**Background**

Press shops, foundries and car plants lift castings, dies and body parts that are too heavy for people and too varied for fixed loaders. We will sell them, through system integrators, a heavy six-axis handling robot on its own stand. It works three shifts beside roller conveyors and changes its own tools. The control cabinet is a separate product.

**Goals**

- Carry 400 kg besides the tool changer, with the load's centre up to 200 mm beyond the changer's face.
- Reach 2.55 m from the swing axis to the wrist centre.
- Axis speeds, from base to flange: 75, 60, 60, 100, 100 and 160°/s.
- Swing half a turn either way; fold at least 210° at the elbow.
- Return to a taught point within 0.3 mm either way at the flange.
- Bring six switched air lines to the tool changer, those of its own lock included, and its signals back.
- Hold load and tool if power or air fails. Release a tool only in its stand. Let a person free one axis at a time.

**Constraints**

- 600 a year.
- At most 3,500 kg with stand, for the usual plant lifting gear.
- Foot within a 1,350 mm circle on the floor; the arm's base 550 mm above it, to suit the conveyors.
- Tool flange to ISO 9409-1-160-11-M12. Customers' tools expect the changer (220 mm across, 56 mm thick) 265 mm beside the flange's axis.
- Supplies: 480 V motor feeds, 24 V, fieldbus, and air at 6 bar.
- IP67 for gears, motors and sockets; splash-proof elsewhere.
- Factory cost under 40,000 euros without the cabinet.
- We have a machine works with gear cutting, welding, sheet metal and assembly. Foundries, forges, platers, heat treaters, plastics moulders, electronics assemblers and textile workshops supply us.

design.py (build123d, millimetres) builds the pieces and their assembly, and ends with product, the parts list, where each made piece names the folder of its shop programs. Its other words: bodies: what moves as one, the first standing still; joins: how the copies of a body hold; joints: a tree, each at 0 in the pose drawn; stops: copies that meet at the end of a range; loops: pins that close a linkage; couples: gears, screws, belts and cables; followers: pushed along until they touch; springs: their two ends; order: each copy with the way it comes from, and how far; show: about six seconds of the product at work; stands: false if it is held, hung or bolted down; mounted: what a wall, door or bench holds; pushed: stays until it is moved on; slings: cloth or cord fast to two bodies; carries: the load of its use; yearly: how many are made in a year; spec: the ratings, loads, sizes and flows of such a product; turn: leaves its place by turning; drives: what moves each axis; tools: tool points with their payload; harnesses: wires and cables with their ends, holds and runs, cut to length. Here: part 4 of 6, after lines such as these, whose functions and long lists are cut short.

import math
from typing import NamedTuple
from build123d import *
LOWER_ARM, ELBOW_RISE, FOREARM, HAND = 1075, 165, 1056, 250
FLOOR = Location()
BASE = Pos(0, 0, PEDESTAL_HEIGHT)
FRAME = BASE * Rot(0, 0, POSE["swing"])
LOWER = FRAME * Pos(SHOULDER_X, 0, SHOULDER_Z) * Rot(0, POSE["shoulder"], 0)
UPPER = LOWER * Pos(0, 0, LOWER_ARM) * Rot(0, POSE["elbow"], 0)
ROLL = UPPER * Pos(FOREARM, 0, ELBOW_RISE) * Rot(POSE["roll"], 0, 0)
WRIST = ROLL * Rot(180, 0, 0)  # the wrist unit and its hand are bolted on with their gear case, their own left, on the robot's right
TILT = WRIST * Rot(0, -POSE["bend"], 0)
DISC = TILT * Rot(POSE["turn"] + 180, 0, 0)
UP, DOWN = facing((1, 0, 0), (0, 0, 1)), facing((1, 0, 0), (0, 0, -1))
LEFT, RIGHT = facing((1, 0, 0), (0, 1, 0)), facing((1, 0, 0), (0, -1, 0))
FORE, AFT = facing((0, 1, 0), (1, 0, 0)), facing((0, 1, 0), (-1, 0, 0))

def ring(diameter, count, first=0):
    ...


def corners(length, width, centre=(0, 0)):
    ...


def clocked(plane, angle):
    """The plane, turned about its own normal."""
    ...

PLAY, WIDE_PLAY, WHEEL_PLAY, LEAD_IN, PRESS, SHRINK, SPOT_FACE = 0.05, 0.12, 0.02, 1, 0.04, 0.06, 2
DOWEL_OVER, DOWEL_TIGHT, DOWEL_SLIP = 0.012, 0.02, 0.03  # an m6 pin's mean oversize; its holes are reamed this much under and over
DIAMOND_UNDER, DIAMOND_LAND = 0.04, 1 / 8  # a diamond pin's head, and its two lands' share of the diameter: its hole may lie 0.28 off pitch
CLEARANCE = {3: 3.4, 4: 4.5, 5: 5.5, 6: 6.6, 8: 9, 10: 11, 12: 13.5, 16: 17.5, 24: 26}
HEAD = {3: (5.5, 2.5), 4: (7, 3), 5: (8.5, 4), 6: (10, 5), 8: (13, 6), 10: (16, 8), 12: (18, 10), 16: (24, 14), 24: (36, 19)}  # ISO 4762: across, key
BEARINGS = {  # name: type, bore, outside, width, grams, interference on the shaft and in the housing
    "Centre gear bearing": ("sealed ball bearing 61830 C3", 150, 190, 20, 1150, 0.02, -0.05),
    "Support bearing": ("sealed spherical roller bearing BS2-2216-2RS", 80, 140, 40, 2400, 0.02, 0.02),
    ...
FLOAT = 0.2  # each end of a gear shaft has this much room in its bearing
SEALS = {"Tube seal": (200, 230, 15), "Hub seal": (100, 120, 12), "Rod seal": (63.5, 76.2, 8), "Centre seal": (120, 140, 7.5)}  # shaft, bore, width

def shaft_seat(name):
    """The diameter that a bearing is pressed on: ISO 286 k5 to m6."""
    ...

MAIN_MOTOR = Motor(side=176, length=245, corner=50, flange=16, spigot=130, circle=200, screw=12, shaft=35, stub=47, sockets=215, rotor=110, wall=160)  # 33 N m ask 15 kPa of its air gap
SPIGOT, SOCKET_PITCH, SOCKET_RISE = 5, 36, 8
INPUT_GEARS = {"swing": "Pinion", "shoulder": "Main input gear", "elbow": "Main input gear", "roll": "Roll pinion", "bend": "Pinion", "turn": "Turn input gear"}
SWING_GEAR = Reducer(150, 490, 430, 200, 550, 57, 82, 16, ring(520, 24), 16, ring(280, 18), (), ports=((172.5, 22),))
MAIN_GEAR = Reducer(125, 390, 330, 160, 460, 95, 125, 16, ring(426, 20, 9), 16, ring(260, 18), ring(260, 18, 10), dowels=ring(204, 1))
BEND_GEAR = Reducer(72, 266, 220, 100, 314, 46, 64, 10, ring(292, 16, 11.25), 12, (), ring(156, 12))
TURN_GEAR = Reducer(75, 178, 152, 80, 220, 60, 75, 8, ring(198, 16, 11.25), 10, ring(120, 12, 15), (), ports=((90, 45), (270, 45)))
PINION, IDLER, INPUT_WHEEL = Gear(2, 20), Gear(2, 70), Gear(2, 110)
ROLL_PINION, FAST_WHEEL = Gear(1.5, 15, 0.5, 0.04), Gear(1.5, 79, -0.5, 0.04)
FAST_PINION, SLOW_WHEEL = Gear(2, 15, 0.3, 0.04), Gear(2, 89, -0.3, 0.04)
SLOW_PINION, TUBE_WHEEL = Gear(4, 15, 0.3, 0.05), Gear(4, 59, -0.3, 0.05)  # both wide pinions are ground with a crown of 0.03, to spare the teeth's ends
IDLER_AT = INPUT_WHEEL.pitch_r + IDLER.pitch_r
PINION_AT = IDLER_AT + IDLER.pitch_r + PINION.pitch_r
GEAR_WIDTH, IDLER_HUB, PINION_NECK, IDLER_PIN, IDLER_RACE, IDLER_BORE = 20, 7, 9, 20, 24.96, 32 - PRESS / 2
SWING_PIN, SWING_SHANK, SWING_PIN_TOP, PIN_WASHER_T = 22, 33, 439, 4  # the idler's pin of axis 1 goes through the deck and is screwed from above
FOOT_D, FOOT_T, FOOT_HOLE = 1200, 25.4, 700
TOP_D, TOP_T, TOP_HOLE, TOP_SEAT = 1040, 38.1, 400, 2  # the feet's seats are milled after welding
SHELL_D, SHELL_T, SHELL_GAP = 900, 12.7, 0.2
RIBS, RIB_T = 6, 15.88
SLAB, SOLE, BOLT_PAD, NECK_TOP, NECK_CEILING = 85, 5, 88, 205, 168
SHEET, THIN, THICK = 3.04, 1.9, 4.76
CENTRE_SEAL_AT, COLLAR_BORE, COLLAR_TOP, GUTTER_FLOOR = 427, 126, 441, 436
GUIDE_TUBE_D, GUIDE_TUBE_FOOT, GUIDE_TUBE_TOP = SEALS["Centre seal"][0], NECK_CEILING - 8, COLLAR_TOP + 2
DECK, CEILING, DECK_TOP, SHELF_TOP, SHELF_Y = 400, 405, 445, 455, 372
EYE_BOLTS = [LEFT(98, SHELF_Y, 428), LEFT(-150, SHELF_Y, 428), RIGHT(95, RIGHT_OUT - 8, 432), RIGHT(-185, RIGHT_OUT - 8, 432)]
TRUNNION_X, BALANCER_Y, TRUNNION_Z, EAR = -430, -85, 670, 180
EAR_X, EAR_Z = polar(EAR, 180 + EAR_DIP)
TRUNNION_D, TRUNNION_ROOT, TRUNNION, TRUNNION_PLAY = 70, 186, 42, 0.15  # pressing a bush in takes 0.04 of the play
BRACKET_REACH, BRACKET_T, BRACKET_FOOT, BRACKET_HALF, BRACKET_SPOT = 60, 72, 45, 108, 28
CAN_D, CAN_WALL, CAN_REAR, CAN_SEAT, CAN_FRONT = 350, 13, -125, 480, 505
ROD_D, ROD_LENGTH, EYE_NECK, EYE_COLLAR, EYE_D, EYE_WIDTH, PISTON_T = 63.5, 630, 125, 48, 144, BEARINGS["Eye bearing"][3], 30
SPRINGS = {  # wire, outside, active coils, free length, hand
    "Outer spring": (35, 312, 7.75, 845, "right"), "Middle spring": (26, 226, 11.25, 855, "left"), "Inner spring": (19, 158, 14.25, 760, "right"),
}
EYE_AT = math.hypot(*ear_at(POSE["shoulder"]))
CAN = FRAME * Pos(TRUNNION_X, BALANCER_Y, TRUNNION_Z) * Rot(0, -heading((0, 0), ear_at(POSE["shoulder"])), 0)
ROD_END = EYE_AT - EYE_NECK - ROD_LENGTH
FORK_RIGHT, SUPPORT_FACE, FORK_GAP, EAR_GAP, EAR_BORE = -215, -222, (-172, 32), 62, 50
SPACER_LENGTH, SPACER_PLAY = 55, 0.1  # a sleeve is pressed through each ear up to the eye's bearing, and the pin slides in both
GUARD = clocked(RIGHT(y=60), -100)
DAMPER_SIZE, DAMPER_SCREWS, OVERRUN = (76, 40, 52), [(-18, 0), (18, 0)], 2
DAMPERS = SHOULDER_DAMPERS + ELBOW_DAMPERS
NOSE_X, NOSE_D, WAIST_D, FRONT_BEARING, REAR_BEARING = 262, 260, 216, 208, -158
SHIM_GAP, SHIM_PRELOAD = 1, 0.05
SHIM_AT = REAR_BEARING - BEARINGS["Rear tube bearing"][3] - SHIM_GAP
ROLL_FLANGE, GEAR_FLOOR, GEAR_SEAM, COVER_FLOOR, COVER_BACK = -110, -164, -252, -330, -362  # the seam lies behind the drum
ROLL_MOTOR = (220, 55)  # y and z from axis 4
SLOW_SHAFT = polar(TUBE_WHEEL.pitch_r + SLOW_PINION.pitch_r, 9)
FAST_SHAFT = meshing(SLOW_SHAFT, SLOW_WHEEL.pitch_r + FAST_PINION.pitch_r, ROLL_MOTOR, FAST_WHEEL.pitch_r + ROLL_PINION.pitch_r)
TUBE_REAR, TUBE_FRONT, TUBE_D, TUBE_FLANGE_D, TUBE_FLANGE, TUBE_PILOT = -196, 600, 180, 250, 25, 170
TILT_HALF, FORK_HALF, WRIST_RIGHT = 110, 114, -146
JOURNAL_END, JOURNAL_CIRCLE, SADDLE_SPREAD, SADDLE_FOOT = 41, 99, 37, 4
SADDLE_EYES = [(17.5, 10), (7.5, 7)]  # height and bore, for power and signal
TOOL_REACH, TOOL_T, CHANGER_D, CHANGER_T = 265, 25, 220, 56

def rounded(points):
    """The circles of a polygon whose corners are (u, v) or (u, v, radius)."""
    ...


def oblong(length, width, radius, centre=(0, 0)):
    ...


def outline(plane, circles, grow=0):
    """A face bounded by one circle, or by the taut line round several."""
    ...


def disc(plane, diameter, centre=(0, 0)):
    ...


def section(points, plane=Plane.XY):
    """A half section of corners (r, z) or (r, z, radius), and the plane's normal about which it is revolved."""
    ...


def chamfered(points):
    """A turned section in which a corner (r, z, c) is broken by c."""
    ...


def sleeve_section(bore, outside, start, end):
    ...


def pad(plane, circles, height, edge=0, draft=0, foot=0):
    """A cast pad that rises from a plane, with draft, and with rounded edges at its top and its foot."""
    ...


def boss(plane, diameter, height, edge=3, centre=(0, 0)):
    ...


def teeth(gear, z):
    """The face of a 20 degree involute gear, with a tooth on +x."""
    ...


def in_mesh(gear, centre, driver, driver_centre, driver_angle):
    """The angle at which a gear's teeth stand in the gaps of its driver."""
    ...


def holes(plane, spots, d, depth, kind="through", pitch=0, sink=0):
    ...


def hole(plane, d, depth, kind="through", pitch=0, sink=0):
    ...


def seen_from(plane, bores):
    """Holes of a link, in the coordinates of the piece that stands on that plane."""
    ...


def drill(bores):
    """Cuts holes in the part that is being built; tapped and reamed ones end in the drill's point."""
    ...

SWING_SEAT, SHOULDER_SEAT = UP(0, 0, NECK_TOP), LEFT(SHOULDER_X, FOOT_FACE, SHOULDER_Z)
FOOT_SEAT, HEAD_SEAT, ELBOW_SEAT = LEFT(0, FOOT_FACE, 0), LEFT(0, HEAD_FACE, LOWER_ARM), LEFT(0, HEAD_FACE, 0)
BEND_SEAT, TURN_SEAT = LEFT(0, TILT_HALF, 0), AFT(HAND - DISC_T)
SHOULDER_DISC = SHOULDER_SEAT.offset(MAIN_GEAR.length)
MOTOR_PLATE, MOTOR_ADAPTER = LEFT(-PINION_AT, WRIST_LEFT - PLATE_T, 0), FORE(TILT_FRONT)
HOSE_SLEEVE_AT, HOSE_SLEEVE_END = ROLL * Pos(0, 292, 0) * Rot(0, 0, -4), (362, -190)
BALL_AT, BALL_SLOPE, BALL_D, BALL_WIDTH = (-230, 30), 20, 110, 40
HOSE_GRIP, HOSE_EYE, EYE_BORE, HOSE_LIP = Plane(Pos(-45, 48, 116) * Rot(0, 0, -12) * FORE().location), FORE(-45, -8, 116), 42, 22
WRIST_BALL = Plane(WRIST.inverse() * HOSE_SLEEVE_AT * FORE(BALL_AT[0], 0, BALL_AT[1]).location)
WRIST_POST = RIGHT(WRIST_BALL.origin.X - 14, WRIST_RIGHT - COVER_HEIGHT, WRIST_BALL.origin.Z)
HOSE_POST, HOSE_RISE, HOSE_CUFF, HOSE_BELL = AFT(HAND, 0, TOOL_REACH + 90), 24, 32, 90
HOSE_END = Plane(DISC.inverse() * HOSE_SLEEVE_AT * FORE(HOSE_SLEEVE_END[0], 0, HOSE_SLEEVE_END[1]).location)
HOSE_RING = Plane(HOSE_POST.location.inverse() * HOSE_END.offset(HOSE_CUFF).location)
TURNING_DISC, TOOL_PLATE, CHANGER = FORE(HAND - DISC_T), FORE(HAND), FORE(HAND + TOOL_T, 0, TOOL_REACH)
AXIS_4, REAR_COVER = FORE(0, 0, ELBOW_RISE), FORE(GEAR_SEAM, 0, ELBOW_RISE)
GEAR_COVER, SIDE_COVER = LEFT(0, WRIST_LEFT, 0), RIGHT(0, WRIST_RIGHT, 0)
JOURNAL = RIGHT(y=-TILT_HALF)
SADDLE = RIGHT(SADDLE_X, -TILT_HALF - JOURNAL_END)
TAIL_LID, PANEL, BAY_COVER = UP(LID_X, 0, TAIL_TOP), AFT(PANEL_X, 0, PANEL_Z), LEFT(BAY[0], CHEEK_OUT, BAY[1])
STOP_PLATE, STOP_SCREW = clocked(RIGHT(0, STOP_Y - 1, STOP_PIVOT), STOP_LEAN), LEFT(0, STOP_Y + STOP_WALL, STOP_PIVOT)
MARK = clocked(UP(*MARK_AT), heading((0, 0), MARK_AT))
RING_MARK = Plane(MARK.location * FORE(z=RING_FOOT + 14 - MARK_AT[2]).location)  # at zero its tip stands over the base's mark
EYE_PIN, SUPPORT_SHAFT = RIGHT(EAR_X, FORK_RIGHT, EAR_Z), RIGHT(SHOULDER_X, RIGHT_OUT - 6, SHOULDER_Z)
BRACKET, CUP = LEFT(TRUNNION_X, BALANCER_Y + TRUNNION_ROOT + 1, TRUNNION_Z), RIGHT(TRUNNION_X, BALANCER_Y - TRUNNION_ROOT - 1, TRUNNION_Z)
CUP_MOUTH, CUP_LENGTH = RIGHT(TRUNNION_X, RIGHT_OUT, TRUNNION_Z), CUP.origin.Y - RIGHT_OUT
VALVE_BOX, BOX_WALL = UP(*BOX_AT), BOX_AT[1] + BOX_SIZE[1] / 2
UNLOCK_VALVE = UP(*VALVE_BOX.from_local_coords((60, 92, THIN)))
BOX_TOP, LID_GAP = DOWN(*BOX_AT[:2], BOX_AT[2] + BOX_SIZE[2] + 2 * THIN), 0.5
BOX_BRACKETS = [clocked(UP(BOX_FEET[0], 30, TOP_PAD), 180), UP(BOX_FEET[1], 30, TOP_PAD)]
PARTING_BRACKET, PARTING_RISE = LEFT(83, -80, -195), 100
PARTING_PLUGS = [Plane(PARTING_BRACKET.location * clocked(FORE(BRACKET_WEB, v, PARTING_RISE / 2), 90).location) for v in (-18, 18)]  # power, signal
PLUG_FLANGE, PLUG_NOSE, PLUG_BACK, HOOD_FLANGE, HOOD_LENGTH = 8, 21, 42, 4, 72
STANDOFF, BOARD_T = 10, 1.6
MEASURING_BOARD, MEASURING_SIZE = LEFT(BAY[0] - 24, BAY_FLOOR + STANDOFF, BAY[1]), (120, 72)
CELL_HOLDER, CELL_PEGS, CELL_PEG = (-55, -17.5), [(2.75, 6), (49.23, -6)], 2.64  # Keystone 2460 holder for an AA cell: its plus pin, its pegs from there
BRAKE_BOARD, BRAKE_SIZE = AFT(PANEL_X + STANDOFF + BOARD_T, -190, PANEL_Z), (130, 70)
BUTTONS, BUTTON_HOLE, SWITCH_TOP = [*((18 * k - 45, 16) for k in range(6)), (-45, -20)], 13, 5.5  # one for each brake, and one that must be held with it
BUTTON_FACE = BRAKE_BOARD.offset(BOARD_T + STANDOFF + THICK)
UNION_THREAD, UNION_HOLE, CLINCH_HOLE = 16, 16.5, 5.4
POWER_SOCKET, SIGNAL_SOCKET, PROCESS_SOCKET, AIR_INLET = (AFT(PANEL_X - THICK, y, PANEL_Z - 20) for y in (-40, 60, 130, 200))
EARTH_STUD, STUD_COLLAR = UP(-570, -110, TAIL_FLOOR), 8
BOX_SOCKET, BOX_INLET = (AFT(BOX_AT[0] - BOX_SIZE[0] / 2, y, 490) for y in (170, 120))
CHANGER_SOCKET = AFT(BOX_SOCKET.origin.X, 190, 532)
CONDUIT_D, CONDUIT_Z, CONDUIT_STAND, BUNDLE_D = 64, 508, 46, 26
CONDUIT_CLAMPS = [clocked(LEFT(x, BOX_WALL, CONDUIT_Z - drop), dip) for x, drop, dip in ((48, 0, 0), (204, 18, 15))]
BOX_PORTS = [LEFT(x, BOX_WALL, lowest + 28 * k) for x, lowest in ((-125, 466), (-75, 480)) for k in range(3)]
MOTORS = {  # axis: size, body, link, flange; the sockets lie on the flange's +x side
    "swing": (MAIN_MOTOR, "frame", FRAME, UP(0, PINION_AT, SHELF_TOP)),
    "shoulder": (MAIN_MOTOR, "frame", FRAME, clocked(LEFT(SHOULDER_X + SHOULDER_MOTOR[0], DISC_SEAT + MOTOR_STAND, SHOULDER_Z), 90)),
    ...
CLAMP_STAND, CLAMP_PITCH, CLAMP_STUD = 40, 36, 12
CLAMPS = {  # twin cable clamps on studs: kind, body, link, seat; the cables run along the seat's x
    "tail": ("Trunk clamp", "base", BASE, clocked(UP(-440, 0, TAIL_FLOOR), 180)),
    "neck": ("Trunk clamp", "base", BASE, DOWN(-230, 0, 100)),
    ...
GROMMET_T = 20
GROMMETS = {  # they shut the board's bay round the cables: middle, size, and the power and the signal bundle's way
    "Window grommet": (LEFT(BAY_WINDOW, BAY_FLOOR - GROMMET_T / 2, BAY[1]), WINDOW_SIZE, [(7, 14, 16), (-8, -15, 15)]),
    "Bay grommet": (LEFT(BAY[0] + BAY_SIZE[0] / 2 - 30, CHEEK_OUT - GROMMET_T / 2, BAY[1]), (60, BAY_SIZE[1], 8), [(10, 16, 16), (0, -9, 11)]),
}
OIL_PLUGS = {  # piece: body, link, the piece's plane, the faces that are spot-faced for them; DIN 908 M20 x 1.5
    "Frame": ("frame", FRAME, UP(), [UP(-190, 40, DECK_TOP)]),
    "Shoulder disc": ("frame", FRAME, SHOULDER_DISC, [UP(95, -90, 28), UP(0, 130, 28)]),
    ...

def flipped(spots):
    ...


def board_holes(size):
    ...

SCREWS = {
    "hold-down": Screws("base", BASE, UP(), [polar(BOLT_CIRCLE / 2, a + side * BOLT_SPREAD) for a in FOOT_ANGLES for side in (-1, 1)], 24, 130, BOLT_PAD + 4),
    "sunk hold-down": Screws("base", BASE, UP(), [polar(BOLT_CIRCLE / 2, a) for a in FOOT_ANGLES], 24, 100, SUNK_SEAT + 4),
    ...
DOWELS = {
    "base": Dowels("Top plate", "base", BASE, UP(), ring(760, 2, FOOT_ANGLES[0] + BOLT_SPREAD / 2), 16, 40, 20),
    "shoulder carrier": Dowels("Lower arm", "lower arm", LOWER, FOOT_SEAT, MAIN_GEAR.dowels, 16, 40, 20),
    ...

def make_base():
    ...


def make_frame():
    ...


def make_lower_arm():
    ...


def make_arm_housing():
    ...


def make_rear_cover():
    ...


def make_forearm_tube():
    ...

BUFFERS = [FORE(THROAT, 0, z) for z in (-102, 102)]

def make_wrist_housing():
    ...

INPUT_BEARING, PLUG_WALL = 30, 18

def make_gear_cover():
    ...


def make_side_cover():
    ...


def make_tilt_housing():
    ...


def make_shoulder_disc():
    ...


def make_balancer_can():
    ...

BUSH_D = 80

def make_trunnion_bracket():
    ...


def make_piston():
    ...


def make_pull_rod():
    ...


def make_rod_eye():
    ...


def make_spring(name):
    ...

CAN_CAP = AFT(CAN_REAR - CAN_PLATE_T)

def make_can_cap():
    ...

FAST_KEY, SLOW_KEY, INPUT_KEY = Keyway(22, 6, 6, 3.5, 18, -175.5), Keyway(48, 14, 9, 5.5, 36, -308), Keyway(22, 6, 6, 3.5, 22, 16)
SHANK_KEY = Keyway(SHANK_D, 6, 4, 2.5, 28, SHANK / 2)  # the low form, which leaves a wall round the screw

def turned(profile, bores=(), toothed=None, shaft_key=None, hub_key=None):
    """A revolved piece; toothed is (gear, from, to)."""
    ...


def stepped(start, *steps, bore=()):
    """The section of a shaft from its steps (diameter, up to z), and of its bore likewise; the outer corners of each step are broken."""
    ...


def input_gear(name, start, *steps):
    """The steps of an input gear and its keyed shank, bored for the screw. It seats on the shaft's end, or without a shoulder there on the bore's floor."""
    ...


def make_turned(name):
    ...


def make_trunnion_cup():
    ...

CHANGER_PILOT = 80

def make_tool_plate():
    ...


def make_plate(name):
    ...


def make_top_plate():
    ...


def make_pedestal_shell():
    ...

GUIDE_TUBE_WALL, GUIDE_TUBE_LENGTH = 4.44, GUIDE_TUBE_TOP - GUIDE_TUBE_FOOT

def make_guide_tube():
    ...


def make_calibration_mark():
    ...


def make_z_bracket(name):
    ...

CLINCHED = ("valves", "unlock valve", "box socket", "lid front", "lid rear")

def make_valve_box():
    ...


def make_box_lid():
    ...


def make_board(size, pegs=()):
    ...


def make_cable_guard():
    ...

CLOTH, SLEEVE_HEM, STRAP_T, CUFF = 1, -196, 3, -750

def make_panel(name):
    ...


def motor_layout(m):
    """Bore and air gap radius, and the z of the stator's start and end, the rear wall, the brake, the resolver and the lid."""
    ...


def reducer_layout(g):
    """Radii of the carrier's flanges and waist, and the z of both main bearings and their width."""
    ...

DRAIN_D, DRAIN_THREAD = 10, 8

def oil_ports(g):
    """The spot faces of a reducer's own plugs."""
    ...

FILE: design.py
def make_reducer_case(g):
    rim, waist, first, second, width = reducer_layout(g)
    body, flange, start = (g.body - WIDE_PLAY if g.body > 200 else g.body - PLAY) / 2, (g.flange - WIDE_PLAY) / 2, 7 if g is SWING_GEAR else 4
    top = [(flange, g.length, LEAD_IN)] if g.flange_to == g.length else [(flange, g.flange_to), (body, g.flange_to), (body, g.length, LEAD_IN)]
    return turned(chamfered([(rim + 6, start), (body, start, LEAD_IN), (body, g.flange_from), (flange, g.flange_from), *top, (rim + PLAY, g.length), (rim + PLAY, second), (waist + PLAY, second),
                             (waist + PLAY, first + width), (rim + PLAY, first + width), (rim + PLAY, start + 7), (rim + 6, start + 7)]),
                  holes(UP(z=g.flange_to), g.case_holes, CLEARANCE[g.case_screw], g.flange_to - g.flange_from)
                  + [b for port in oil_ports(g) for b in hole(port.offset(1), 16, 1) + hole(port, DRAIN_D, g.body / 2 - waist)])


CENTRE_SLEEVE, SUN_D, TUBE_RING_Z = (134, 150), 26, 98


def make_reducer_carrier(g):
    rim, waist, first, second, width = reducer_layout(g)
    top, pilot = g.length - 4, (g.pilot - PLAY) / 2
    if g is SWING_GEAR:
        bore, groove = (GUIDE_TUBE_D + WIDE_PLAY) / 2, GUIDE_TUBE_D / 2 + 2.4  # it centres the guide tube and seals on it
        middle = [(CENTRE_SLEEVE[1] / 2 + PLAY, top), (CENTRE_SLEEVE[1] / 2 + PLAY, 109.9), (bore, 109.9),
                  (bore, TUBE_RING_Z + 2), (groove, TUBE_RING_Z + 2), (groove, TUBE_RING_Z - 2), (bore, TUBE_RING_Z - 2), (bore, -SPIGOT, LEAD_IN)]
    elif g is MAIN_GEAR:  # the pinion runs in a ring-shaped room round the centre gear
        middle = [(112, top), (112, 72), (27, 72), (27, 116), (0, 116), (0, -SPIGOT)]
    else:
        middle = [(SUN_D / 2 + PLAY, top), (SUN_D / 2 + PLAY, 29.9), (0, 29.9), (0, -SPIGOT)]
    with BuildPart() as part:
        revolve(*section(chamfered([(pilot, -SPIGOT, LEAD_IN), (pilot, 0), (rim, 0), (rim, first - PLAY), (waist, first - PLAY), (waist, second + width + PLAY), (rim, second + width + PLAY), (rim, top), *middle])))
        if g is MAIN_GEAR:
            extrude([disc(UP(z=72), 80, spot) for spot in ring(138, 3, 30)], 18)  # the crankshafts' spur gears
        drill(holes(DOWN(), flipped(g.tapped), g.screw, 1.7 * g.screw, "tapped") + (seen_from(FOOT_SEAT, DOWELS["shoulder carrier"].slip()) if g.dowels else [])
              + holes(UP(z=top), g.through, CLEARANCE[g.screw], top) + holes(UP(z=top), g.through, HEAD[g.screw][0] + 2, 16, "sunk"))
    return part.part


def make_reducer_bearing(g):
    rim, waist, _, _, width = reducer_layout(g)
    return turned(sleeve_section(2 * (waist + PLAY), 2 * (rim + PLAY), 0, width))


def make_reducer_seal(g):
    return make_seal(g.carrier, g.carrier + 12, 7)


def make_tube_o_ring():
    with BuildPart() as part:
        Torus(GUIDE_TUBE_D / 2 + 1.2, 1.5)
    return part.part


def make_swing_centre_gear():
    with BuildPart() as part:
        extrude(teeth(INPUT_WHEEL, IDLER_HUB), GEAR_WIDTH)
        extrude(disc(UP(), 166), IDLER_HUB)
        extrude(disc(DOWN(), shaft_seat("Centre gear bearing")), 20)
        extrude(disc(UP(), CENTRE_SLEEVE[1]), CEILING - NECK_TOP - 110)
        extrude(disc(UP(z=-20), CENTRE_SLEEVE[0]), 120, mode=Mode.SUBTRACT)
    return part.part


def make_main_input_gear():
    return turned(**input_gear("Main input gear", -24, (44, 0)))


def make_turn_input_gear():
    return turned(**input_gear("Turn input gear", -48, (SUN_D, -12), (21, -6), (SUN_D, 0)))  # the groove takes the puller


def make_bend_input_shaft():
    return turned(stepped(30 - BEND_GEAR.length, (SUN_D, 2), (22 + PRESS, INPUT_BEARING), (shaft_seat("Input bearing"), INPUT_BEARING + 14)), shaft_key=INPUT_KEY)


def make_bearing_ring(name, inner):
    """The inner ring carries the rollers, drawn as one rib."""
    bore, outside, width = BEARINGS[name][1:4]
    gap = 0 if inner else PLAY
    land, crest = (bore / 2 + share * (outside - bore) / 2 + gap for share in (0.62, 0.8))
    edge, a, b = (bore if inner else outside) / 2, 0.25 * width - gap, 0.75 * width + gap
    return turned(chamfered([(edge, 0, 0.6), (land, 0), (land, a), (crest, a), (crest, b), (land, b), (land, width), (edge, width, 0.6)]))


def make_roller_ring(name, inner):
    """Type NJ: the outer ring holds the rollers, drawn as one rib; the inner ring has one lip, and slides in with its shaft."""
    bore, outside, width = BEARINGS[name][1:4]
    race, lip, land = (bore / 2 + share * (outside - bore) / 2 for share in (0.24, 0.36, 0.7))
    a, b, rollers = 0.2 * width, 0.8 * width, race + PLAY / 2
    if inner:
        return turned(chamfered([(bore / 2, 0, 0.6), (lip, 0), (lip, a - FLOAT), (race, a - FLOAT), (race, width, LEAD_IN), (bore / 2, width, 0.6)]))
    return turned(chamfered([(outside / 2, 0, 0.6), (land, 0), (land, a), (rollers, a), (rollers, b), (land, b), (land, width), (outside / 2, width, 0.6)]))

def make_seal(shaft, bore, width):
    """The sprung lip is drawn as moulded, a little into its shaft."""
    heel, lip, r = shaft / 2 + 0.3, shaft / 2 - 0.7, bore / 2
    return turned([(heel, 0), (r, 0), (r, width), (r - 1.5, width), (r - 1.5, 2), (heel + 2, 2), (heel + 2, width - 1), (lip, width - 1), (lip, width - 3), (heel, width - 5)])


def make_key(key):
    with BuildPart() as part:
        extrude(outline(UP(), key.slot()), key.height)
    return part.part


def hexagon(plane, across):
    return outline(plane, rounded(ring(across / math.cos(math.pi / 6), 6)))


def make_screw(d, length):
    across, key = HEAD[d]
    with BuildPart() as part:
        revolve(*section(chamfered([(0, -length), (d / 2, -length, min(0.6, 0.12 * d)), (d / 2, 0), (across / 2, 0), (across / 2, d, 0.1 * d), (0, d)])))
        extrude(hexagon(UP(z=0.45 * d), key), d, mode=Mode.SUBTRACT)
    return part.part


def make_countersunk_screw(d, length):
    rim = 1.12 * d  # ISO 10642
    with BuildPart() as part:
        revolve(*section(chamfered([(0, -length), (d / 2, -length, 0.1 * d), (d / 2, d / 2 - rim), (rim, 0), (0, 0)])))
        extrude(hexagon(DOWN(), 2 * d / 3), 0.44 * d, mode=Mode.SUBTRACT)
    return part.part


def make_set_screw(d, length):
    with BuildPart() as part:
        revolve(*section(chamfered([(0, -length), (d / 2, -length, 0.6), (d / 2, 0), (0, 0)])))
        extrude(hexagon(DOWN(), d / 2), d / 2, mode=Mode.SUBTRACT)
    return part.part


def make_oil_plug():
    with BuildPart() as part:
        revolve(*section(stepped(-14, (20, 0), (25, 4))))
        extrude(hexagon(UP(z=-3.5), 10), 8, mode=Mode.SUBTRACT)
    return part.part


def make_drain_plug():
    with BuildPart() as part:
        revolve(*section(stepped(-DRAIN_THREAD, (DRAIN_D, 0), (14, 3))))
        extrude(hexagon(UP(z=-2), 5), 5, mode=Mode.SUBTRACT)
    return part.part


def make_lifting_eye():
    with BuildPart() as part:
        revolve(*section([(0, -30), (10, -30), (10, 0), (20, 0), (20, 6), (14, 14), (0, 14)]))
        with Locations(RIGHT(z=37)):
            Torus(27, 7.5)
    return part.part


def make_standoff():
    with BuildPart() as part:
        extrude(hexagon(UP(), 5.5), STANDOFF)
        extrude(disc(DOWN(), 3), 5)
        drill(hole(UP(z=STANDOFF), 3, 7))
    return part.part


def make_earth_stud():
    """The ring terminal lies between the collar and the nut."""
    with BuildPart() as part:
        extrude(disc(UP(z=-10), 6), 28)
        extrude(hexagon(UP(), 13), STUD_COLLAR)
        extrude(hexagon(UP(z=STUD_COLLAR + 1), 10), 5)
    return part.part


def make_wrist_buffer():
    return turned([(0, -10), (4, -10), (4, 0), (15, 0), (14, 28, 4), (0, 28)])


def make_damper():
    with BuildPart() as part:
        add(pad(UP(), oblong(*DAMPER_SIZE[:2], 12), DAMPER_SIZE[2], edge=5))
        drill(seen_from(DAMPERS[0], SCREWS["damper 1"].clear(sunk=44)))
    return part.part


CLAMP_BORES = {  # power, signal
    "Trunk clamp": (25, 14), "Deck clamp": (25, 18), "Arm clamp": (20, 18), "Loop clamp": (31, 31), "Drum clamp": (13, 12), "Wrist clamp": (13, 12), "Hose clamp": (0, 22),
}


def make_cable_clamp(kind):
    eyes = [(side * CLAMP_PITCH / 2, CLAMP_STAND, bore / 2) for side, bore in zip((1, -1), CLAMP_BORES[kind]) if bore]
    with BuildPart() as part:
        extrude(outline(FORE(), eyes, 6), 11, both=True)
        extrude(hexagon(UP(), 13), CLAMP_STAND - 9)
        extrude(disc(DOWN(), 8), CLAMP_STUD)
        extrude([outline(FORE(), [eye]) for eye in eyes], 12, both=True, mode=Mode.SUBTRACT)
    return part.part


def make_hand_clamp():
    eyes = [(0, height, bore / 2) for height, bore in SADDLE_EYES]
    with BuildPart() as part:
        extrude(outline(UP(), [(*spot, 6) for spot in SCREWS["hand clamp"].spots]), SADDLE_FOOT)
        extrude(outline(FORE(), oblong(20, 25, 4, (0, 12.5))), 6, both=True)
        extrude([outline(FORE(), [eye]) for eye in eyes], 7, both=True, mode=Mode.SUBTRACT)
        drill(seen_from(SADDLE, SCREWS["hand clamp"].clear()))
    return part.part


def make_conduit_clamp():
    with BuildPart() as part:
        extrude(outline(FORE(), [(-30, 3, 3), (30, 3, 3), (0, CONDUIT_STAND, CONDUIT_D / 2 + 11)]), 16, both=True)
        extrude(outline(FORE(), oblong(CONDUIT_D + 50, 24, 3, (0, CONDUIT_STAND))), 10, both=True)
        extrude(disc(FORE(z=CONDUIT_STAND), CONDUIT_D), 16, both=True, mode=Mode.SUBTRACT)
        drill(holes(DOWN(), SCREWS["conduit clamp 1"].spots, 6, 9))
    return part.part


def make_hose_holder():
    with BuildPart() as part:
        extrude(outline(UP(), [(0, 0, 16), (*SCREWS["hose holder"].spots[1], 12)]), SCREWS["hose holder"].grip)
        drill(seen_from(HOSE_POST, SCREWS["hose holder"].clear()))
        extrude(hexagon(UP(), 24), HOSE_RISE + 12)
        arm = HOSE_RING.origin - Vector(0, 0, HOSE_RISE)
        arm -= (arm - HOSE_RING.z_dir * arm.dot(HOSE_RING.z_dir)).normalized() * 39
        extrude(disc(Plane((0, 0, HOSE_RISE), z_dir=arm), 16), arm.length)
        revolve(*section([(BUNDLE_D / 2, -HOSE_BELL, HOSE_LIP), (58, -HOSE_BELL, HOSE_LIP), (58, 24 - HOSE_BELL), (40, 34 - HOSE_BELL), (40, -12), (44, -12), (44, 12), (BUNDLE_D / 2, 12, 4)], HOSE_RING))
    return part.part


def make_wrist_holder():
    ball = Plane(WRIST_POST.location.inverse() * WRIST_BALL.location)
    grip, eye = (Plane((WRIST * WRIST_POST.location).inverse() * HOSE_SLEEVE_AT * plane.location) for plane in (HOSE_GRIP, HOSE_EYE))
    with BuildPart() as part:
        extrude(outline(UP(), oblong(76, 76, 10)), SCREWS["wrist holder"].grip)
        drill(seen_from(WRIST_POST, SCREWS["wrist holder"].clear()))
        extrude(disc(UP(), 20), ball.origin.Z - BALL_D / 2 + 10)
        extrude(disc(ball, BALL_D), BALL_WIDTH / 2, both=True)
        extrude(disc(Plane(ball.location * Rot(-BALL_SLOPE, 0, 0)), CONDUIT_D), BALL_D, both=True, mode=Mode.SUBTRACT)
        root, tip = ball.from_local_coords((43, 0, 10)), eye.from_local_coords((84, -12, 0))
        extrude(disc(Plane(root, z_dir=tip - root), 16), (tip - root).length)
        extrude(outline(eye, [(84, -12, 14), (*tuple(eye.to_local_coords(grip.origin))[:2], 24)]), 14, both=True)
        add(eye * Solid.make_torus(EYE_BORE / 2 + HOSE_LIP, HOSE_LIP))
        extrude(disc(grip, BUNDLE_D), 30, both=True, mode=Mode.SUBTRACT)
    return part.part


STRAPS = {"Tube strap": (TUBE_D, 20), "Hand strap": (TURN_GEAR.body, 30), "Hose strap": (80, 20), "Mouth strap": (BALL_D, 20)}  # round what, width


def make_strap(name):
    inside, width = STRAPS[name]
    return turned(sleeve_section(inside, inside + 2 * STRAP_T, 0, width))


def make_socket(screws, flange, shell, tail):
    """A flanged panel socket: shell outside, contact carrier through the panel."""
    with BuildPart() as part:
        extrude(outline(UP(), oblong(*flange, 4)), 4)
        extrude(outline(UP(z=4), shell), 22)
        extrude(outline(UP(z=22), shell, -2.5), 4, mode=Mode.SUBTRACT)
        extrude(outline(DOWN(), tail), SOCKET_TAIL)
        drill(holes(UP(z=4), SCREWS[screws].spots, CLEARANCE[4], 4))
    return part.part


SOCKET_TAIL, FITTING_RISE, FITTING_REACH = 14, 30, 22


def make_bulkhead(elbow):
    with BuildPart() as part:
        extrude(hexagon(UP(), 19), 6)
        extrude(disc(DOWN(), UNION_THREAD), SOCKET_TAIL)
        extrude(disc(UP(), 14), FITTING_RISE + 7 * elbow)
        if elbow:
            extrude(disc(FORE(z=FITTING_RISE), 11), FITTING_REACH)
    return part.part


def make_union_nut():
    with BuildPart() as part:
        extrude(hexagon(DOWN(), 19) - disc(DOWN(), UNION_THREAD), 2.5)
    return part.part


def make_lock_nut():
    with BuildPart() as part:
        extrude(hexagon(UP(), 10), 5.2)
        extrude(disc(UP(z=5.2), 9.4), 1.8, taper=20)
        drill(hole(DOWN(), 6, 7))
    return part.part


def make_clinch_nut():
    return turned([(2, -0.9), (CLINCH_HOLE / 2, -0.9), (CLINCH_HOLE / 2, 0), (3.95, 0), (3.95, 2), (2, 2)])


def make_button_boot():
    """Its membrane carries a stem down to the switch."""
    r, tip = BUTTON_HOLE / 2 + 0.3, SWITCH_TOP - STANDOFF - THICK
    return turned([(0, tip), (2.5, tip), (2.5, 2), (4.8, 2), (4.8, -THICK), (r, -THICK), (r, 0), (8, 0), (8, 3, 1.5), (0, 3)])


def make_edge_guard():
    r, bore = GUIDE_TUBE_D / 2, GUIDE_TUBE_D / 2 - GUIDE_TUBE_WALL
    return turned([(bore - 2.5, -12), (bore + 0.4, -12), (bore + 0.4, 0), (r + 12, 0), (r + 12, 2), (bore - 2.5, 4, 3.5)])


def make_grommet(name):
    _, size, ways = GROMMETS[name]
    with BuildPart() as part:
        extrude(outline(UP(), oblong(*size)), GROMMET_T / 2, both=True)
        extrude([disc(UP(), d, spot) for *spot, d in ways], GROMMET_T, both=True, mode=Mode.SUBTRACT)
    return part.part


VALVE_PORTS = [UP(24 * k - 60, -20, 75) for k in range(6)]


def make_valve_terminal():
    with BuildPart() as part:
        extrude(outline(UP(), oblong(186, 86, 4)), 5)
        extrude(outline(UP(z=5), oblong(152, 86, 3)), 28)
        extrude([outline(UP(z=33), oblong(21, 80, 2, (port.origin.X, 0))) for port in VALVE_PORTS], 42)
        drill(holes(UP(z=5), SCREWS["valves"].spots, CLEARANCE[4], 5))
    return part.part


UNLOCK_PORTS, UNLOCK_COIL = [UP(x, 0, 48) for x in (22, 0)], AFT(-50, 0, 19)  # in, out


def make_unlock_valve():
    with BuildPart() as part:
        extrude(outline(UP(10), oblong(24, 46, 4)), 5)
        extrude(outline(UP(-5, 0, 5), oblong(78, 18, 2)), 27)
        extrude([hexagon(port, 14) for port in UNLOCK_PORTS], -16)
        extrude(disc(UNLOCK_COIL, 10), -6)
        drill(seen_from(UNLOCK_VALVE, SCREWS["unlock valve"].clear()))
    return part.part


def make_changer_socket():
    return turned(stepped(-SOCKET_TAIL, (UNION_THREAD, 0), (20, 4)))


CHANGER_FLAT, SIGNAL_PORT = CHANGER_D / 2 - 12, LEFT(0, CHANGER_D / 2 + 26, 30)
AIR_PORTS = [DOWN(side * (CHANGER_D / 2 + 34), 26 * k, -4) for side in (-1, 1) for k in (-1, 0, 1)]


def make_changer():
    with BuildPart() as part:
        revolve(*section(stepped(-SPIGOT, (CHANGER_PILOT - PLAY, 0), (CHANGER_D, CHANGER_T))))
        for angle in (0, 90, 180):
            extrude(outline(clocked(UP(), angle), rounded(corners(20, 120, (CHANGER_FLAT + 10, 0)))), CHANGER_T, mode=Mode.SUBTRACT)
        add(make_changer_air_module())  # the ports that lock and unlock it
        drill(seen_from(CHANGER, SCREWS["changer"].clear(sunk=14)))
    return part.part


def make_changer_lock():
    with BuildPart() as part:
        revolve(*section(stepped(0, (116, 5), (92, 36), (70, 42))))
        for spot in ring(88, 6):
            with Locations((*spot, 22)):
                Sphere(8)
    return part.part


def make_changer_pin():
    return turned([(0, 0), (9, 0), (9, 22), (3, 38), (0, 38)])


def make_changer_air_module():
    with BuildPart() as part:
        add(pad(UP(CHANGER_D / 2 + 19, 0, 16), oblong(62, 96, 4), 38, edge=2))
        for port in AIR_PORTS[3:]:
            extrude(hexagon(port, 15), -20)
    return part.part


def make_changer_signal_module():
    with BuildPart() as part:
        add(pad(LEFT(0, CHANGER_FLAT, SIGNAL_PORT.origin.Z), oblong(76, 46, 4), 32, edge=3))
        extrude(disc(SIGNAL_PORT, 16), -6)
        add(boss(AFT(-38, CHANGER_FLAT + 15, SIGNAL_PORT.origin.Z), 18, 12, edge=1))  # the switch that the tool's stand closes
    return part.part


def make_power_socket():
    return make_socket("power socket", (140, 43), oblong(120, 43, 5), oblong(110, 34, 3))


def make_round_socket():
    return make_socket("signal socket", (37, 37), [(0, 0, 12)], [(0, 0, 12)])


def make_parting_socket():
    with BuildPart() as part:
        extrude(outline(DOWN(), oblong(46, 28, 5)), PLUG_FLANGE)
        add(pad(DOWN(), oblong(26, 26, 4), PLUG_BACK - 12, edge=2))
        extrude(hexagon(DOWN(), 19), PLUG_BACK)
        extrude(outline(UP(), oblong(PLUG_NOSE, PLUG_NOSE, 2)), THICK + 12)
        drill(holes(UP(), SCREWS["parting plug 1"].spots, 4, PLUG_FLANGE))
    return part.part


def make_parting_hood():
    with BuildPart() as part:
        extrude(outline(UP(), oblong(46, 28, 5)), HOOD_FLANGE)
        add(pad(UP(), oblong(27, 27, 4), HOOD_LENGTH - 18, edge=3))
        extrude(hexagon(UP(), 19), HOOD_LENGTH)
        extrude(outline(UP(), oblong(PLUG_NOSE, PLUG_NOSE, 2), WIDE_PLAY), 12.5, mode=Mode.SUBTRACT)
        drill(holes(UP(z=HOOD_FLANGE), SCREWS["parting plug 1"].spots, CLEARANCE[4], HOOD_FLANGE))
    return part.part


def make_pin_washer():
    return turned(sleeve_section(10.5, 28, 0, PIN_WASHER_T))


def make_washer_m24():
    return turned(sleeve_section(25, 44, 0, 4))


def make_preload_shim():
    return turned(sleeve_section(141, 164, 0, SHIM_GAP + SHIM_PRELOAD))


def make_idler_bearing():
    return turned(sleeve_section(25, 32, 0, 20))


def make_trunnion_bush():
    return turned(sleeve_section(TRUNNION_D, BUSH_D + PRESS, 0, 40))


def make_dowel(d, length):
    return turned(stepped(0, (d + DOWEL_OVER, length)))


def make_diamond_pin(pins):
    d, foot = pins.d, pins.length - pins.proud
    land, waist = DIAMOND_LAND * d / 2, 0.36 * d
    with BuildPart() as part:
        revolve(*section(stepped(0, (d + DOWEL_OVER, foot), (d - DIAMOND_UNDER, pins.length))))
        for side in (-1, 1):
            flank = [(side * u, v) for u, v in ((land, -d / 2), (d, -d / 2), (d, d / 2), (land, d / 2), (waist, 0))]
            extrude(outline(UP(z=foot), rounded(flank)), pins.proud, mode=Mode.SUBTRACT)
    return part.part


# ---------------------------------------------------------------- every copy's body and place
LINKS = {"base": BASE, "frame": FRAME, "can": CAN, "rod": CAN, "lower arm": LOWER, "upper arm": UPPER, "forearm": WRIST, "hand": TILT, "disc": DISC}
PLACES = {}


def place(piece, body, *planes, link=None):
    """Sets copies of a piece on planes of a link, and gives their names."""
    copies = PLACES.setdefault(piece, [])
    copies += [(body, (LINKS[body] if link is None else link) * plane.location) for plane in planes]
    return [f"{piece}-{k + 1}" for k in range(len(copies) - len(planes), len(copies))]


def place_bearing(name, link, plane, shaft_body, housing_body):
    return place(f"{name} inner", shaft_body, plane, link=link) + place(f"{name} outer", housing_body, plane, link=link)


def place_reducer(name, g, case_body, plane, carrier_body, carrier_plane):
    first, second = reducer_layout(g)[2:4]
    return [*place(f"{name} reducer case", case_body, plane), *place(f"{name} reducer carrier", carrier_body, carrier_plane),
            *place(f"{name} reducer bearing", case_body, plane.offset(first), plane.offset(second)),
            *place(f"{name} reducer seal", case_body, plane.offset(7 if g is SWING_GEAR else 4))]


def place_motor(axis):
    m, body, _, flange = MOTORS[axis]
    name = "Main motor" if m is MAIN_MOTOR else "Wrist motor"
    return [*place(f"{name} rotor", f"{axis} rotor", UP(z=m.stub), link=SHAFT_ENDS[axis]),
            *(copy for part in ("stator", "housing", "lid", "brake", "resolver") for copy in place(f"{name} {part}", body, flange)),
            *place(f"{name} bearing", body, flange.offset(4), flange.offset(motor_layout(m)[4] + PLAY)), *place(f"{name} O ring", body, flange.offset(1.2))]


place("Foot plate", "base", UP(), link=FLOOR)
place("Pedestal shell", "base", clocked(UP(z=FOOT_T), 150), link=FLOOR)
PEDESTAL_RIBS = place("Pedestal rib", "base", *(Plane(Rot(0, 0, 360 * k / RIBS) * RIGHT(SHELL_D / 2, RIB_T / 2, FOOT_T).location) for k in range(RIBS)), link=FLOOR)
for piece, body, plane in [
    ("Top plate", "base", UP(z=TOP_SEAT - TOP_T)), ("Base", "base", UP()), ("Calibration mark", "base", MARK),
    ("Guide flange", "base", DOWN(z=NECK_CEILING)), ("Guide tube", "base", UP(z=GUIDE_TUBE_FOOT)), ("Tail lid", "base", TAIL_LID),
    ("Connector plate", "base", PANEL), ("Button guard", "base", BUTTON_FACE), ("Power socket", "base", POWER_SOCKET), ("Brake release board", "base", BRAKE_BOARD), ("Earth stud", "base", EARTH_STUD),
    ("Frame", "frame", UP()), ("Shoulder disc", "frame", SHOULDER_DISC), ("Support shaft", "frame", SUPPORT_SHAFT),
    ("Bay cover", "frame", BAY_COVER), ("Calibration plate", "frame", RING_MARK), ("Measurement board", "frame", MEASURING_BOARD), ("Pin washer", "frame", UP(0, IDLER_AT, SWING_PIN_TOP)),
    ("Swing reducer O ring", "base", SWING_SEAT.offset(TUBE_RING_Z)), ("Parting bracket", "upper arm", PARTING_BRACKET),
    ("Balancer can", "can", FORE()), ("Can plate", "can", AFT(CAN_REAR)), ("Can cap", "can", CAN_CAP), ("Rod guide", "can", FORE(CAN_FRONT)), ("Rod seal", "can", FORE(CAN_FRONT + 8)),
    *((name, "can", FORE(ROD_END)) for name in SPRINGS),
    ("Piston", "rod", FORE(ROD_END)), ("Pull rod", "rod", FORE(ROD_END)), ("Rod eye", "rod", clocked(AFT(EYE_AT), -90)),
    ("Lower arm", "lower arm", UP()), ("Eye pin", "lower arm", EYE_PIN), ("Cable guard", "lower arm", GUARD),
    ("Arm housing", "upper arm", UP()), ("Rear cover", "upper arm", REAR_COVER), ("Tube seal", "upper arm", AFT(NOSE_X, 0, ELBOW_RISE)), ("Hub seal", "upper arm", AXIS_4.offset(COVER_FLOOR - 12)),
    ("Valve box", "upper arm", VALVE_BOX), ("Box lid", "upper arm", BOX_TOP), ("Valve terminal", "upper arm", VALVE_BOX.offset(THIN)),
    ("Unlock valve", "upper arm", UNLOCK_VALVE), ("Changer socket", "upper arm", CHANGER_SOCKET),
    ("Wrist housing", "forearm", UP()), ("Motor plate", "forearm", MOTOR_PLATE), ("Gear cover", "forearm", GEAR_COVER), ("Side cover", "forearm", SIDE_COVER),
    ("Hand strap", "hand", TURN_SEAT.offset(6)), ("Hose holder", "disc", HOSE_POST), ("Hose strap", "disc", HOSE_END), ("Wrist holder", "forearm", WRIST_POST), ("Mouth strap", "forearm", WRIST_BALL),
    ("Tilt housing", "hand", UP()), ("Wrist journal", "hand", JOURNAL), ("Hand clamp", "hand", SADDLE), ("Motor adapter", "hand", MOTOR_ADAPTER),
    ("Turning disc", "disc", TURNING_DISC), ("Tool plate", "disc", TOOL_PLATE),
    ("Changer", "disc", CHANGER), ("Changer lock", "disc", CHANGER.offset(CHANGER_T)),
]:
    place(piece, body, plane)

EDGE_GUARDS = place("Edge guard", "base", DOWN(z=GUIDE_TUBE_FOOT), UP(z=GUIDE_TUBE_TOP))
place("Stop pin", "stop pin", STOP_PLATE, link=BASE)
place("Countersunk screw M12x70", "base", STOP_SCREW)
BRACKET_PLUGS = place("Set screw M8x10", "frame", BRACKET.offset(BRACKET_T), CUP_MOUTH)  # they close the greasing holes
# Cloth that spans a joint is listed with one of its two links
for piece, plane in [("Forearm tube", FORE(-FOREARM)), ("Tube wheel", FORE(-FOREARM)), ("Preload shim", FORE(SHIM_AT - SHIM_PRELOAD / 2 - FOREARM)),
                     ("Wrist sleeve left", UP()), ("Wrist sleeve right", UP()), ("Sleeve tail", LEFT(z=SLEEVE_HEM)), ("Sleeve cord", UP()), ("Tube strap", AFT(CUFF))]:
    place(piece, "forearm", plane, link=ROLL)
place("Sleeve floor", "hand", UP(z=SLEEVE_HEM - CLOTH), link=ROLL)
place("Sleeve gusset", "forearm", UP(z=SLEEVE_HEM - CLOTH), link=ROLL)
for side in ("left", "right"):
    place(f"Hose sleeve {side}", "forearm", UP(), link=HOSE_SLEEVE_AT)
place("Centre seal", "frame", DOWN(z=CENTRE_SEAL_AT + SEALS["Centre seal"][2]))
place("Parting socket", "upper arm", *PARTING_PLUGS)
place("Parting hood", "upper arm", *(plug.offset(THICK) for plug in PARTING_PLUGS))
WASHERS = place("Washer M24", "base", *(UP(*spot, s.grip - 4) for s in (SCREWS["hold-down"], SCREWS["sunk hold-down"]) for spot in s.spots))
ROUND_SOCKETS = place("Round socket", "base", SIGNAL_SOCKET, PROCESS_SOCKET) + place("Round socket", "upper arm", BOX_SOCKET)
INLETS = place("Air inlet", "base", AIR_INLET) + place("Air inlet", "upper arm", BOX_INLET)
OUTLETS = place("Air outlet", "upper arm", *BOX_PORTS)
UNION_NUTS = place("Union nut", "base", AIR_INLET.offset(-THICK)) + place("Union nut", "upper arm", *(plane.offset(-THIN) for plane in (BOX_INLET, CHANGER_SOCKET, *BOX_PORTS)))
CLINCH_NUTS = {name: place("Clinch nut", "upper arm", *SCREWS[name].nuts(THIN), link=FLOOR) for name in CLINCHED}
LOCK_NUTS = [place("Lock nut", "upper arm", *SCREWS[f"box floor {k}"].nuts(THICK), link=FLOOR) for k in (1, 2)]
BOOTS = place("Button boot", "base", *(AFT(*BUTTON_FACE.from_local_coords(spot)) for spot in BUTTONS))
for name, (plane, _, _) in GROMMETS.items():
    place(name, "frame", plane)
BRAKE_STANDOFFS = place("Standoff", "base", *(FORE(*BRAKE_BOARD.from_local_coords((*spot, BOARD_T + STANDOFF))) for spot in board_holes(BRAKE_SIZE)))
BAY_STANDOFFS = place("Standoff", "frame", *(LEFT(*MEASURING_BOARD.from_local_coords((*spot, -STANDOFF))) for spot in board_holes(MEASURING_SIZE)))
LIFTING_EYES = place("Lifting eye", "frame", *(clocked(plane, 35) for plane in EYE_BOLTS))
place("Trunnion bracket", "frame", BRACKET)
place("Trunnion cup", "frame", CUP)
place("Trunnion bush", "frame", BRACKET.offset(2), CUP.offset(2))
place("Eye spacer", "lower arm", *(look(EAR_X, BALANCER_Y, EAR_Z).offset(EYE_WIDTH / 2 + SPACER_PLAY) for look in (LEFT, RIGHT)))
place("Damper", "lower arm", *DAMPERS)
place("Box bracket", "upper arm", *BOX_BRACKETS)
place("Conduit clamp", "upper arm", *CONDUIT_CLAMPS)
place("Wrist buffer", "forearm", *BUFFERS)
CHANGER_PARTS = ["Changer-1", "Changer lock-1", *place("Changer air module", "disc", clocked(CHANGER, 180)), *place("Changer signal module", "disc", CHANGER),
                 *place("Changer pin", "disc", *(FORE(HAND + TOOL_T + CHANGER_T, 0, TOOL_REACH + z) for z in (-88, 88)))]
CLAMP = {name: place(kind, body, plane)[0] for name, (kind, body, _, plane) in CLAMPS.items()}
PLUGS = {piece: place("Oil plug", body, *(face.offset(-SPOT_FACE) for face in seats), link=link * plane.location) for piece, (body, link, plane, seats) in OIL_PLUGS.items()}
SCREW = {name: place(f"Screw M{s.d}x{s.length}", s.body, *map(Plane, s.places()), link=FLOOR) for name, s in SCREWS.items()}
DOWEL = {name: [place(piece, s.body, plane, link=s.link)[0] for piece, plane in s.pins()] for name, s in DOWELS.items()}
DRAINS = [*place("Drain plug", "frame", *oil_ports(SWING_GEAR), link=FRAME * SWING_SEAT.location), *place("Drain plug", "hand", *oil_ports(TURN_GEAR), link=TILT * TURN_SEAT.location)]
REDUCER = {
    "swing": place_reducer("Swing", SWING_GEAR, "frame", SWING_SEAT, "base", SWING_SEAT),
    "shoulder": place_reducer("Main", MAIN_GEAR, "frame", SHOULDER_SEAT, "lower arm", FOOT_SEAT),
    "elbow": place_reducer("Main", MAIN_GEAR, "upper arm", ELBOW_SEAT, "lower arm", HEAD_SEAT),
    "bend": place_reducer("Bend", BEND_GEAR, "forearm", BEND_SEAT, "hand", BEND_SEAT),
    "turn": place_reducer("Turn", TURN_GEAR, "hand", TURN_SEAT, "disc", TURN_SEAT),
}

BEARING = {  # inner ring, outer ring, shaft, housing
    "centre": (*place_bearing("Centre gear bearing", FRAME, UP(z=CEILING), "swing centre", "frame"), "Swing centre gear-1", "Frame-1"),
    "support": (*place_bearing("Support bearing", LOWER, LEFT(y=SUPPORT_FACE), "frame", "lower arm"), "Support shaft-1", "Lower arm-1"),
    "eye": (*place_bearing("Eye bearing", LOWER, LEFT(EAR_X, BALANCER_Y - EYE_WIDTH / 2, EAR_Z), "lower arm", "rod"), "Eye pin-1", "Rod eye-1"),
    "tube front": (*place_bearing("Front tube bearing", UPPER, AXIS_4.offset(FRONT_BEARING), "forearm", "upper arm"), "Forearm tube-1", "Arm housing-1"),
    "tube rear": (*place_bearing("Rear tube bearing", UPPER, AFT(REAR_BEARING, 0, ELBOW_RISE), "forearm", "upper arm"), "Forearm tube-1", "Arm housing-1"),
    "slow front": (*place_bearing("Slow shaft bearing", UPPER * AXIS_4.location, UP(*SLOW_SHAFT, GEAR_FLOOR), "slow shaft", "upper arm"), "Slow shaft-1", "Arm housing-1"),
    "slow rear": (*place_bearing("Slow shaft bearing", UPPER * AXIS_4.location, DOWN(*SLOW_SHAFT, COVER_FLOOR), "slow shaft", "upper arm"), "Slow shaft-1", "Rear cover-1"),
    "fast front": (*place_bearing("Fast shaft bearing", UPPER * AXIS_4.location, UP(*FAST_SHAFT, GEAR_FLOOR), "fast shaft", "upper arm"), "Fast shaft-1", "Arm housing-1"),
    "fast rear": (*place_bearing("Fast shaft bearing", UPPER * AXIS_4.location, DOWN(*FAST_SHAFT, COVER_FLOOR), "fast shaft", "upper arm"), "Fast shaft-1", "Rear cover-1"),
    "input": (*place_bearing("Input bearing", WRIST, GEAR_COVER.offset(INPUT_BEARING), "bend input", "forearm"), "Bend input shaft-1", "Gear cover-1"),
    "journal": (*place_bearing("Journal bearing", WRIST, LEFT(y=WRIST_RIGHT), "hand", "forearm"), "Wrist journal-1", "Wrist housing-1"),
}

# The input train of axes 1 and 5 lies along -x of its plane, with its gears above it.
TRAINS = {"swing": (FRAME * clocked(DOWN(z=CEILING), 90).location, "frame"), "bend": (WRIST * GEAR_COVER.location, "forearm")}
IDLER_ANGLE = in_mesh(IDLER, (-IDLER_AT, 0), INPUT_WHEEL, (0, 0), 0)
PINION_ANGLE = in_mesh(PINION, (-PINION_AT, 0), IDLER, (-IDLER_AT, 0), IDLER_ANGLE)
SHAFT_ENDS = {axis: link * flange.offset(-m.stub).location for axis, (m, _, link, flange) in MOTORS.items()}  # a rotor whose pinion has teeth is turned into mesh
for axis, (train, body) in TRAINS.items():
    place("Idler", f"{axis} idler", clocked(UP(-IDLER_AT), IDLER_ANGLE), link=train)
    place("Idler bearing", f"{axis} idler", UP(-IDLER_AT, 0, 6), link=train)
    place("Swing idler pin" if axis == "swing" else "Idler pin", body, UP(-IDLER_AT), link=train)
    SHAFT_ENDS[axis] = train * clocked(DOWN(-PINION_AT, 0, IDLER_HUB - 1 - PINION_NECK), -PINION_ANGLE).location
place("Swing centre gear", "swing centre", UP(), link=TRAINS["swing"][0])
for piece, plane in (("Bend input shaft", UP()), ("Input wheel", UP()), ("Key 6x6x22", INPUT_KEY.plane())):
    place(piece, "bend input", plane, link=TRAINS["bend"][0])
SLOW_ANGLE = in_mesh(SLOW_PINION, SLOW_SHAFT, TUBE_WHEEL, (0, 0), 0)
FAST_ANGLE = in_mesh(FAST_PINION, FAST_SHAFT, SLOW_WHEEL, SLOW_SHAFT, SLOW_ANGLE)
for speed, spot, angle, name, key in (("Slow", SLOW_SHAFT, SLOW_ANGLE, "Key 14x9x36", SLOW_KEY), ("Fast", FAST_SHAFT, FAST_ANGLE, "Key 6x6x18", FAST_KEY)):
    for piece, plane in ((f"{speed} shaft", UP()), (f"{speed} wheel", UP()), (name, key.plane())):
        place(piece, f"{speed.lower()} shaft", plane, link=UPPER * AXIS_4.location * Pos(*spot) * Rot(0, 0, angle))
SHAFT_ENDS["roll"] = UPPER * AXIS_4.location * Pos(*ROLL_MOTOR, ROLL_FLANGE - MAIN_MOTOR.stub) * Rot(0, 0, in_mesh(ROLL_PINION, ROLL_MOTOR, FAST_WHEEL, FAST_SHAFT, FAST_ANGLE))
MOTOR = {axis: place_motor(axis) for axis in MOTORS}
PINIONS = {axis: place(piece, f"{axis} rotor", UP(), link=SHAFT_ENDS[axis])[0] for axis, piece in INPUT_GEARS.items()}
SHANK_KEYS = {axis: place("Key 6x4x28", f"{axis} rotor", SHANK_KEY.plane(), link=end)[0] for axis, end in SHAFT_ENDS.items()}


def copies(name, piece):
    return [location * piece for _, location in PLACES[name]]


if __name__ == "__main__":
    assembly = Compound(children=[
        *copies("Foot plate", make_plate("Foot plate")),  # Foot plate
        *copies("Pedestal shell", make_pedestal_shell()),  # Pedestal shell
        *copies("Pedestal rib", make_plate("Pedestal rib")),  # Pedestal rib
        *copies("Top plate", make_top_plate()),  # Top plate
        *copies("Base", make_base()),  # Base
        *copies("Frame", make_frame()),  # Frame
        *copies("Shoulder disc", make_shoulder_disc()),  # Shoulder disc
        *copies("Lower arm", make_lower_arm()),  # Lower arm
        *copies("Arm housing", make_arm_housing()),  # Arm housing
        *copies("Forearm tube", make_forearm_tube()),  # Forearm tube
        *copies("Wrist housing", make_wrist_housing()),  # Wrist housing
        *copies("Tilt housing", make_tilt_housing()),  # Tilt housing
        *copies("Balancer can", make_balancer_can()),  # Balancer can
        *copies("Trunnion bracket", make_trunnion_bracket()),  # Trunnion bracket
        *copies("Trunnion cup", make_trunnion_cup()),  # Trunnion cup
        *copies("Rod eye", make_rod_eye()),  # Rod eye
        *copies("Rear cover", make_rear_cover()),  # Rear cover
        *copies("Gear cover", make_gear_cover()),  # Gear cover
        *copies("Side cover", make_side_cover()),  # Side cover
        *copies("Can cap", make_can_cap()),  # Can cap
        *copies("Tail lid", make_plate("Tail lid")),  # Tail lid
        *copies("Bay cover", make_plate("Bay cover")),  # Bay cover
        *copies("Can plate", make_plate("Can plate")),  # Can plate
        *copies("Calibration mark", make_calibration_mark()),  # Calibration mark
        *copies("Calibration plate", make_plate("Calibration plate")),  # Calibration plate
        *copies("Stop pin", make_plate("Stop pin")),  # Stop pin
        *copies("Connector plate", make_plate("Connector plate")),  # Connector plate
        *copies("Guide flange", make_plate("Guide flange")),  # Guide flange
        *copies("Guide tube", make_guide_tube()),  # Guide tube
        *copies("Box bracket", make_z_bracket("Box bracket")),  # Box bracket
        *copies("Valve box", make_valve_box()),  # Valve box
        *copies("Box lid", make_box_lid()),  # Box lid
        *copies("Piston", make_piston()),  # Piston
        *copies("Rod guide", make_turned("Rod guide")),  # Rod guide
        *copies("Pull rod", make_pull_rod()),  # Pull rod
        *copies("Outer spring", make_spring("Outer spring")),  # Outer spring
        *copies("Middle spring", make_spring("Middle spring")),  # Middle spring
        *copies("Inner spring", make_spring("Inner spring")),  # Inner spring
        *copies("Support shaft", make_turned("Support shaft")),  # Support shaft
        *copies("Eye pin", make_turned("Eye pin")),  # Eye pin
        *copies("Wrist journal", make_turned("Wrist journal")),  # Wrist journal
        *copies("Turning disc", make_turned("Turning disc")),  # Turning disc
        *copies("Eye spacer", make_turned("Eye spacer")),  # Eye spacer
        *copies("Motor plate", make_turned("Motor plate")),  # Motor plate
        *copies("Motor adapter", make_turned("Motor adapter")),  # Motor adapter
        *copies("Pinion", make_turned("Pinion")),  # Pinion
        *copies("Roll pinion", make_turned("Roll pinion")),  # Roll pinion
        *copies("Idler", make_turned("Idler")),  # Idler
        *copies("Idler pin", make_turned("Idler pin")),  # Idler pin
        *copies("Input wheel", make_turned("Input wheel")),  # Input wheel
        *copies("Fast shaft", make_turned("Fast shaft")),  # Fast shaft
        *copies("Fast wheel", make_turned("Fast wheel")),  # Fast wheel
        *copies("Slow shaft", make_turned("Slow shaft")),  # Slow shaft
        *copies("Slow wheel", make_turned("Slow wheel")),  # Slow wheel
        *copies("Tube wheel", make_turned("Tube wheel")),  # Tube wheel
        *copies("Tool plate", make_tool_plate()),  # Tool plate
        *copies("Cable guard", make_cable_guard()),  # Cable guard
        *copies("Measurement board", make_board(MEASURING_SIZE, holes(UP(*CELL_HOLDER, BOARD_T), CELL_PEGS, CELL_PEG, BOARD_T))),  # Measurement board
        *copies("Brake release board", make_board(BRAKE_SIZE)),  # Brake release board
        *copies("Wrist sleeve left", make_panel("Wrist sleeve left")),  # Wrist sleeve left
        *copies("Wrist sleeve right", make_panel("Wrist sleeve right")),  # Wrist sleeve right
        *copies("Sleeve floor", make_plate("Sleeve floor")),  # Sleeve floor
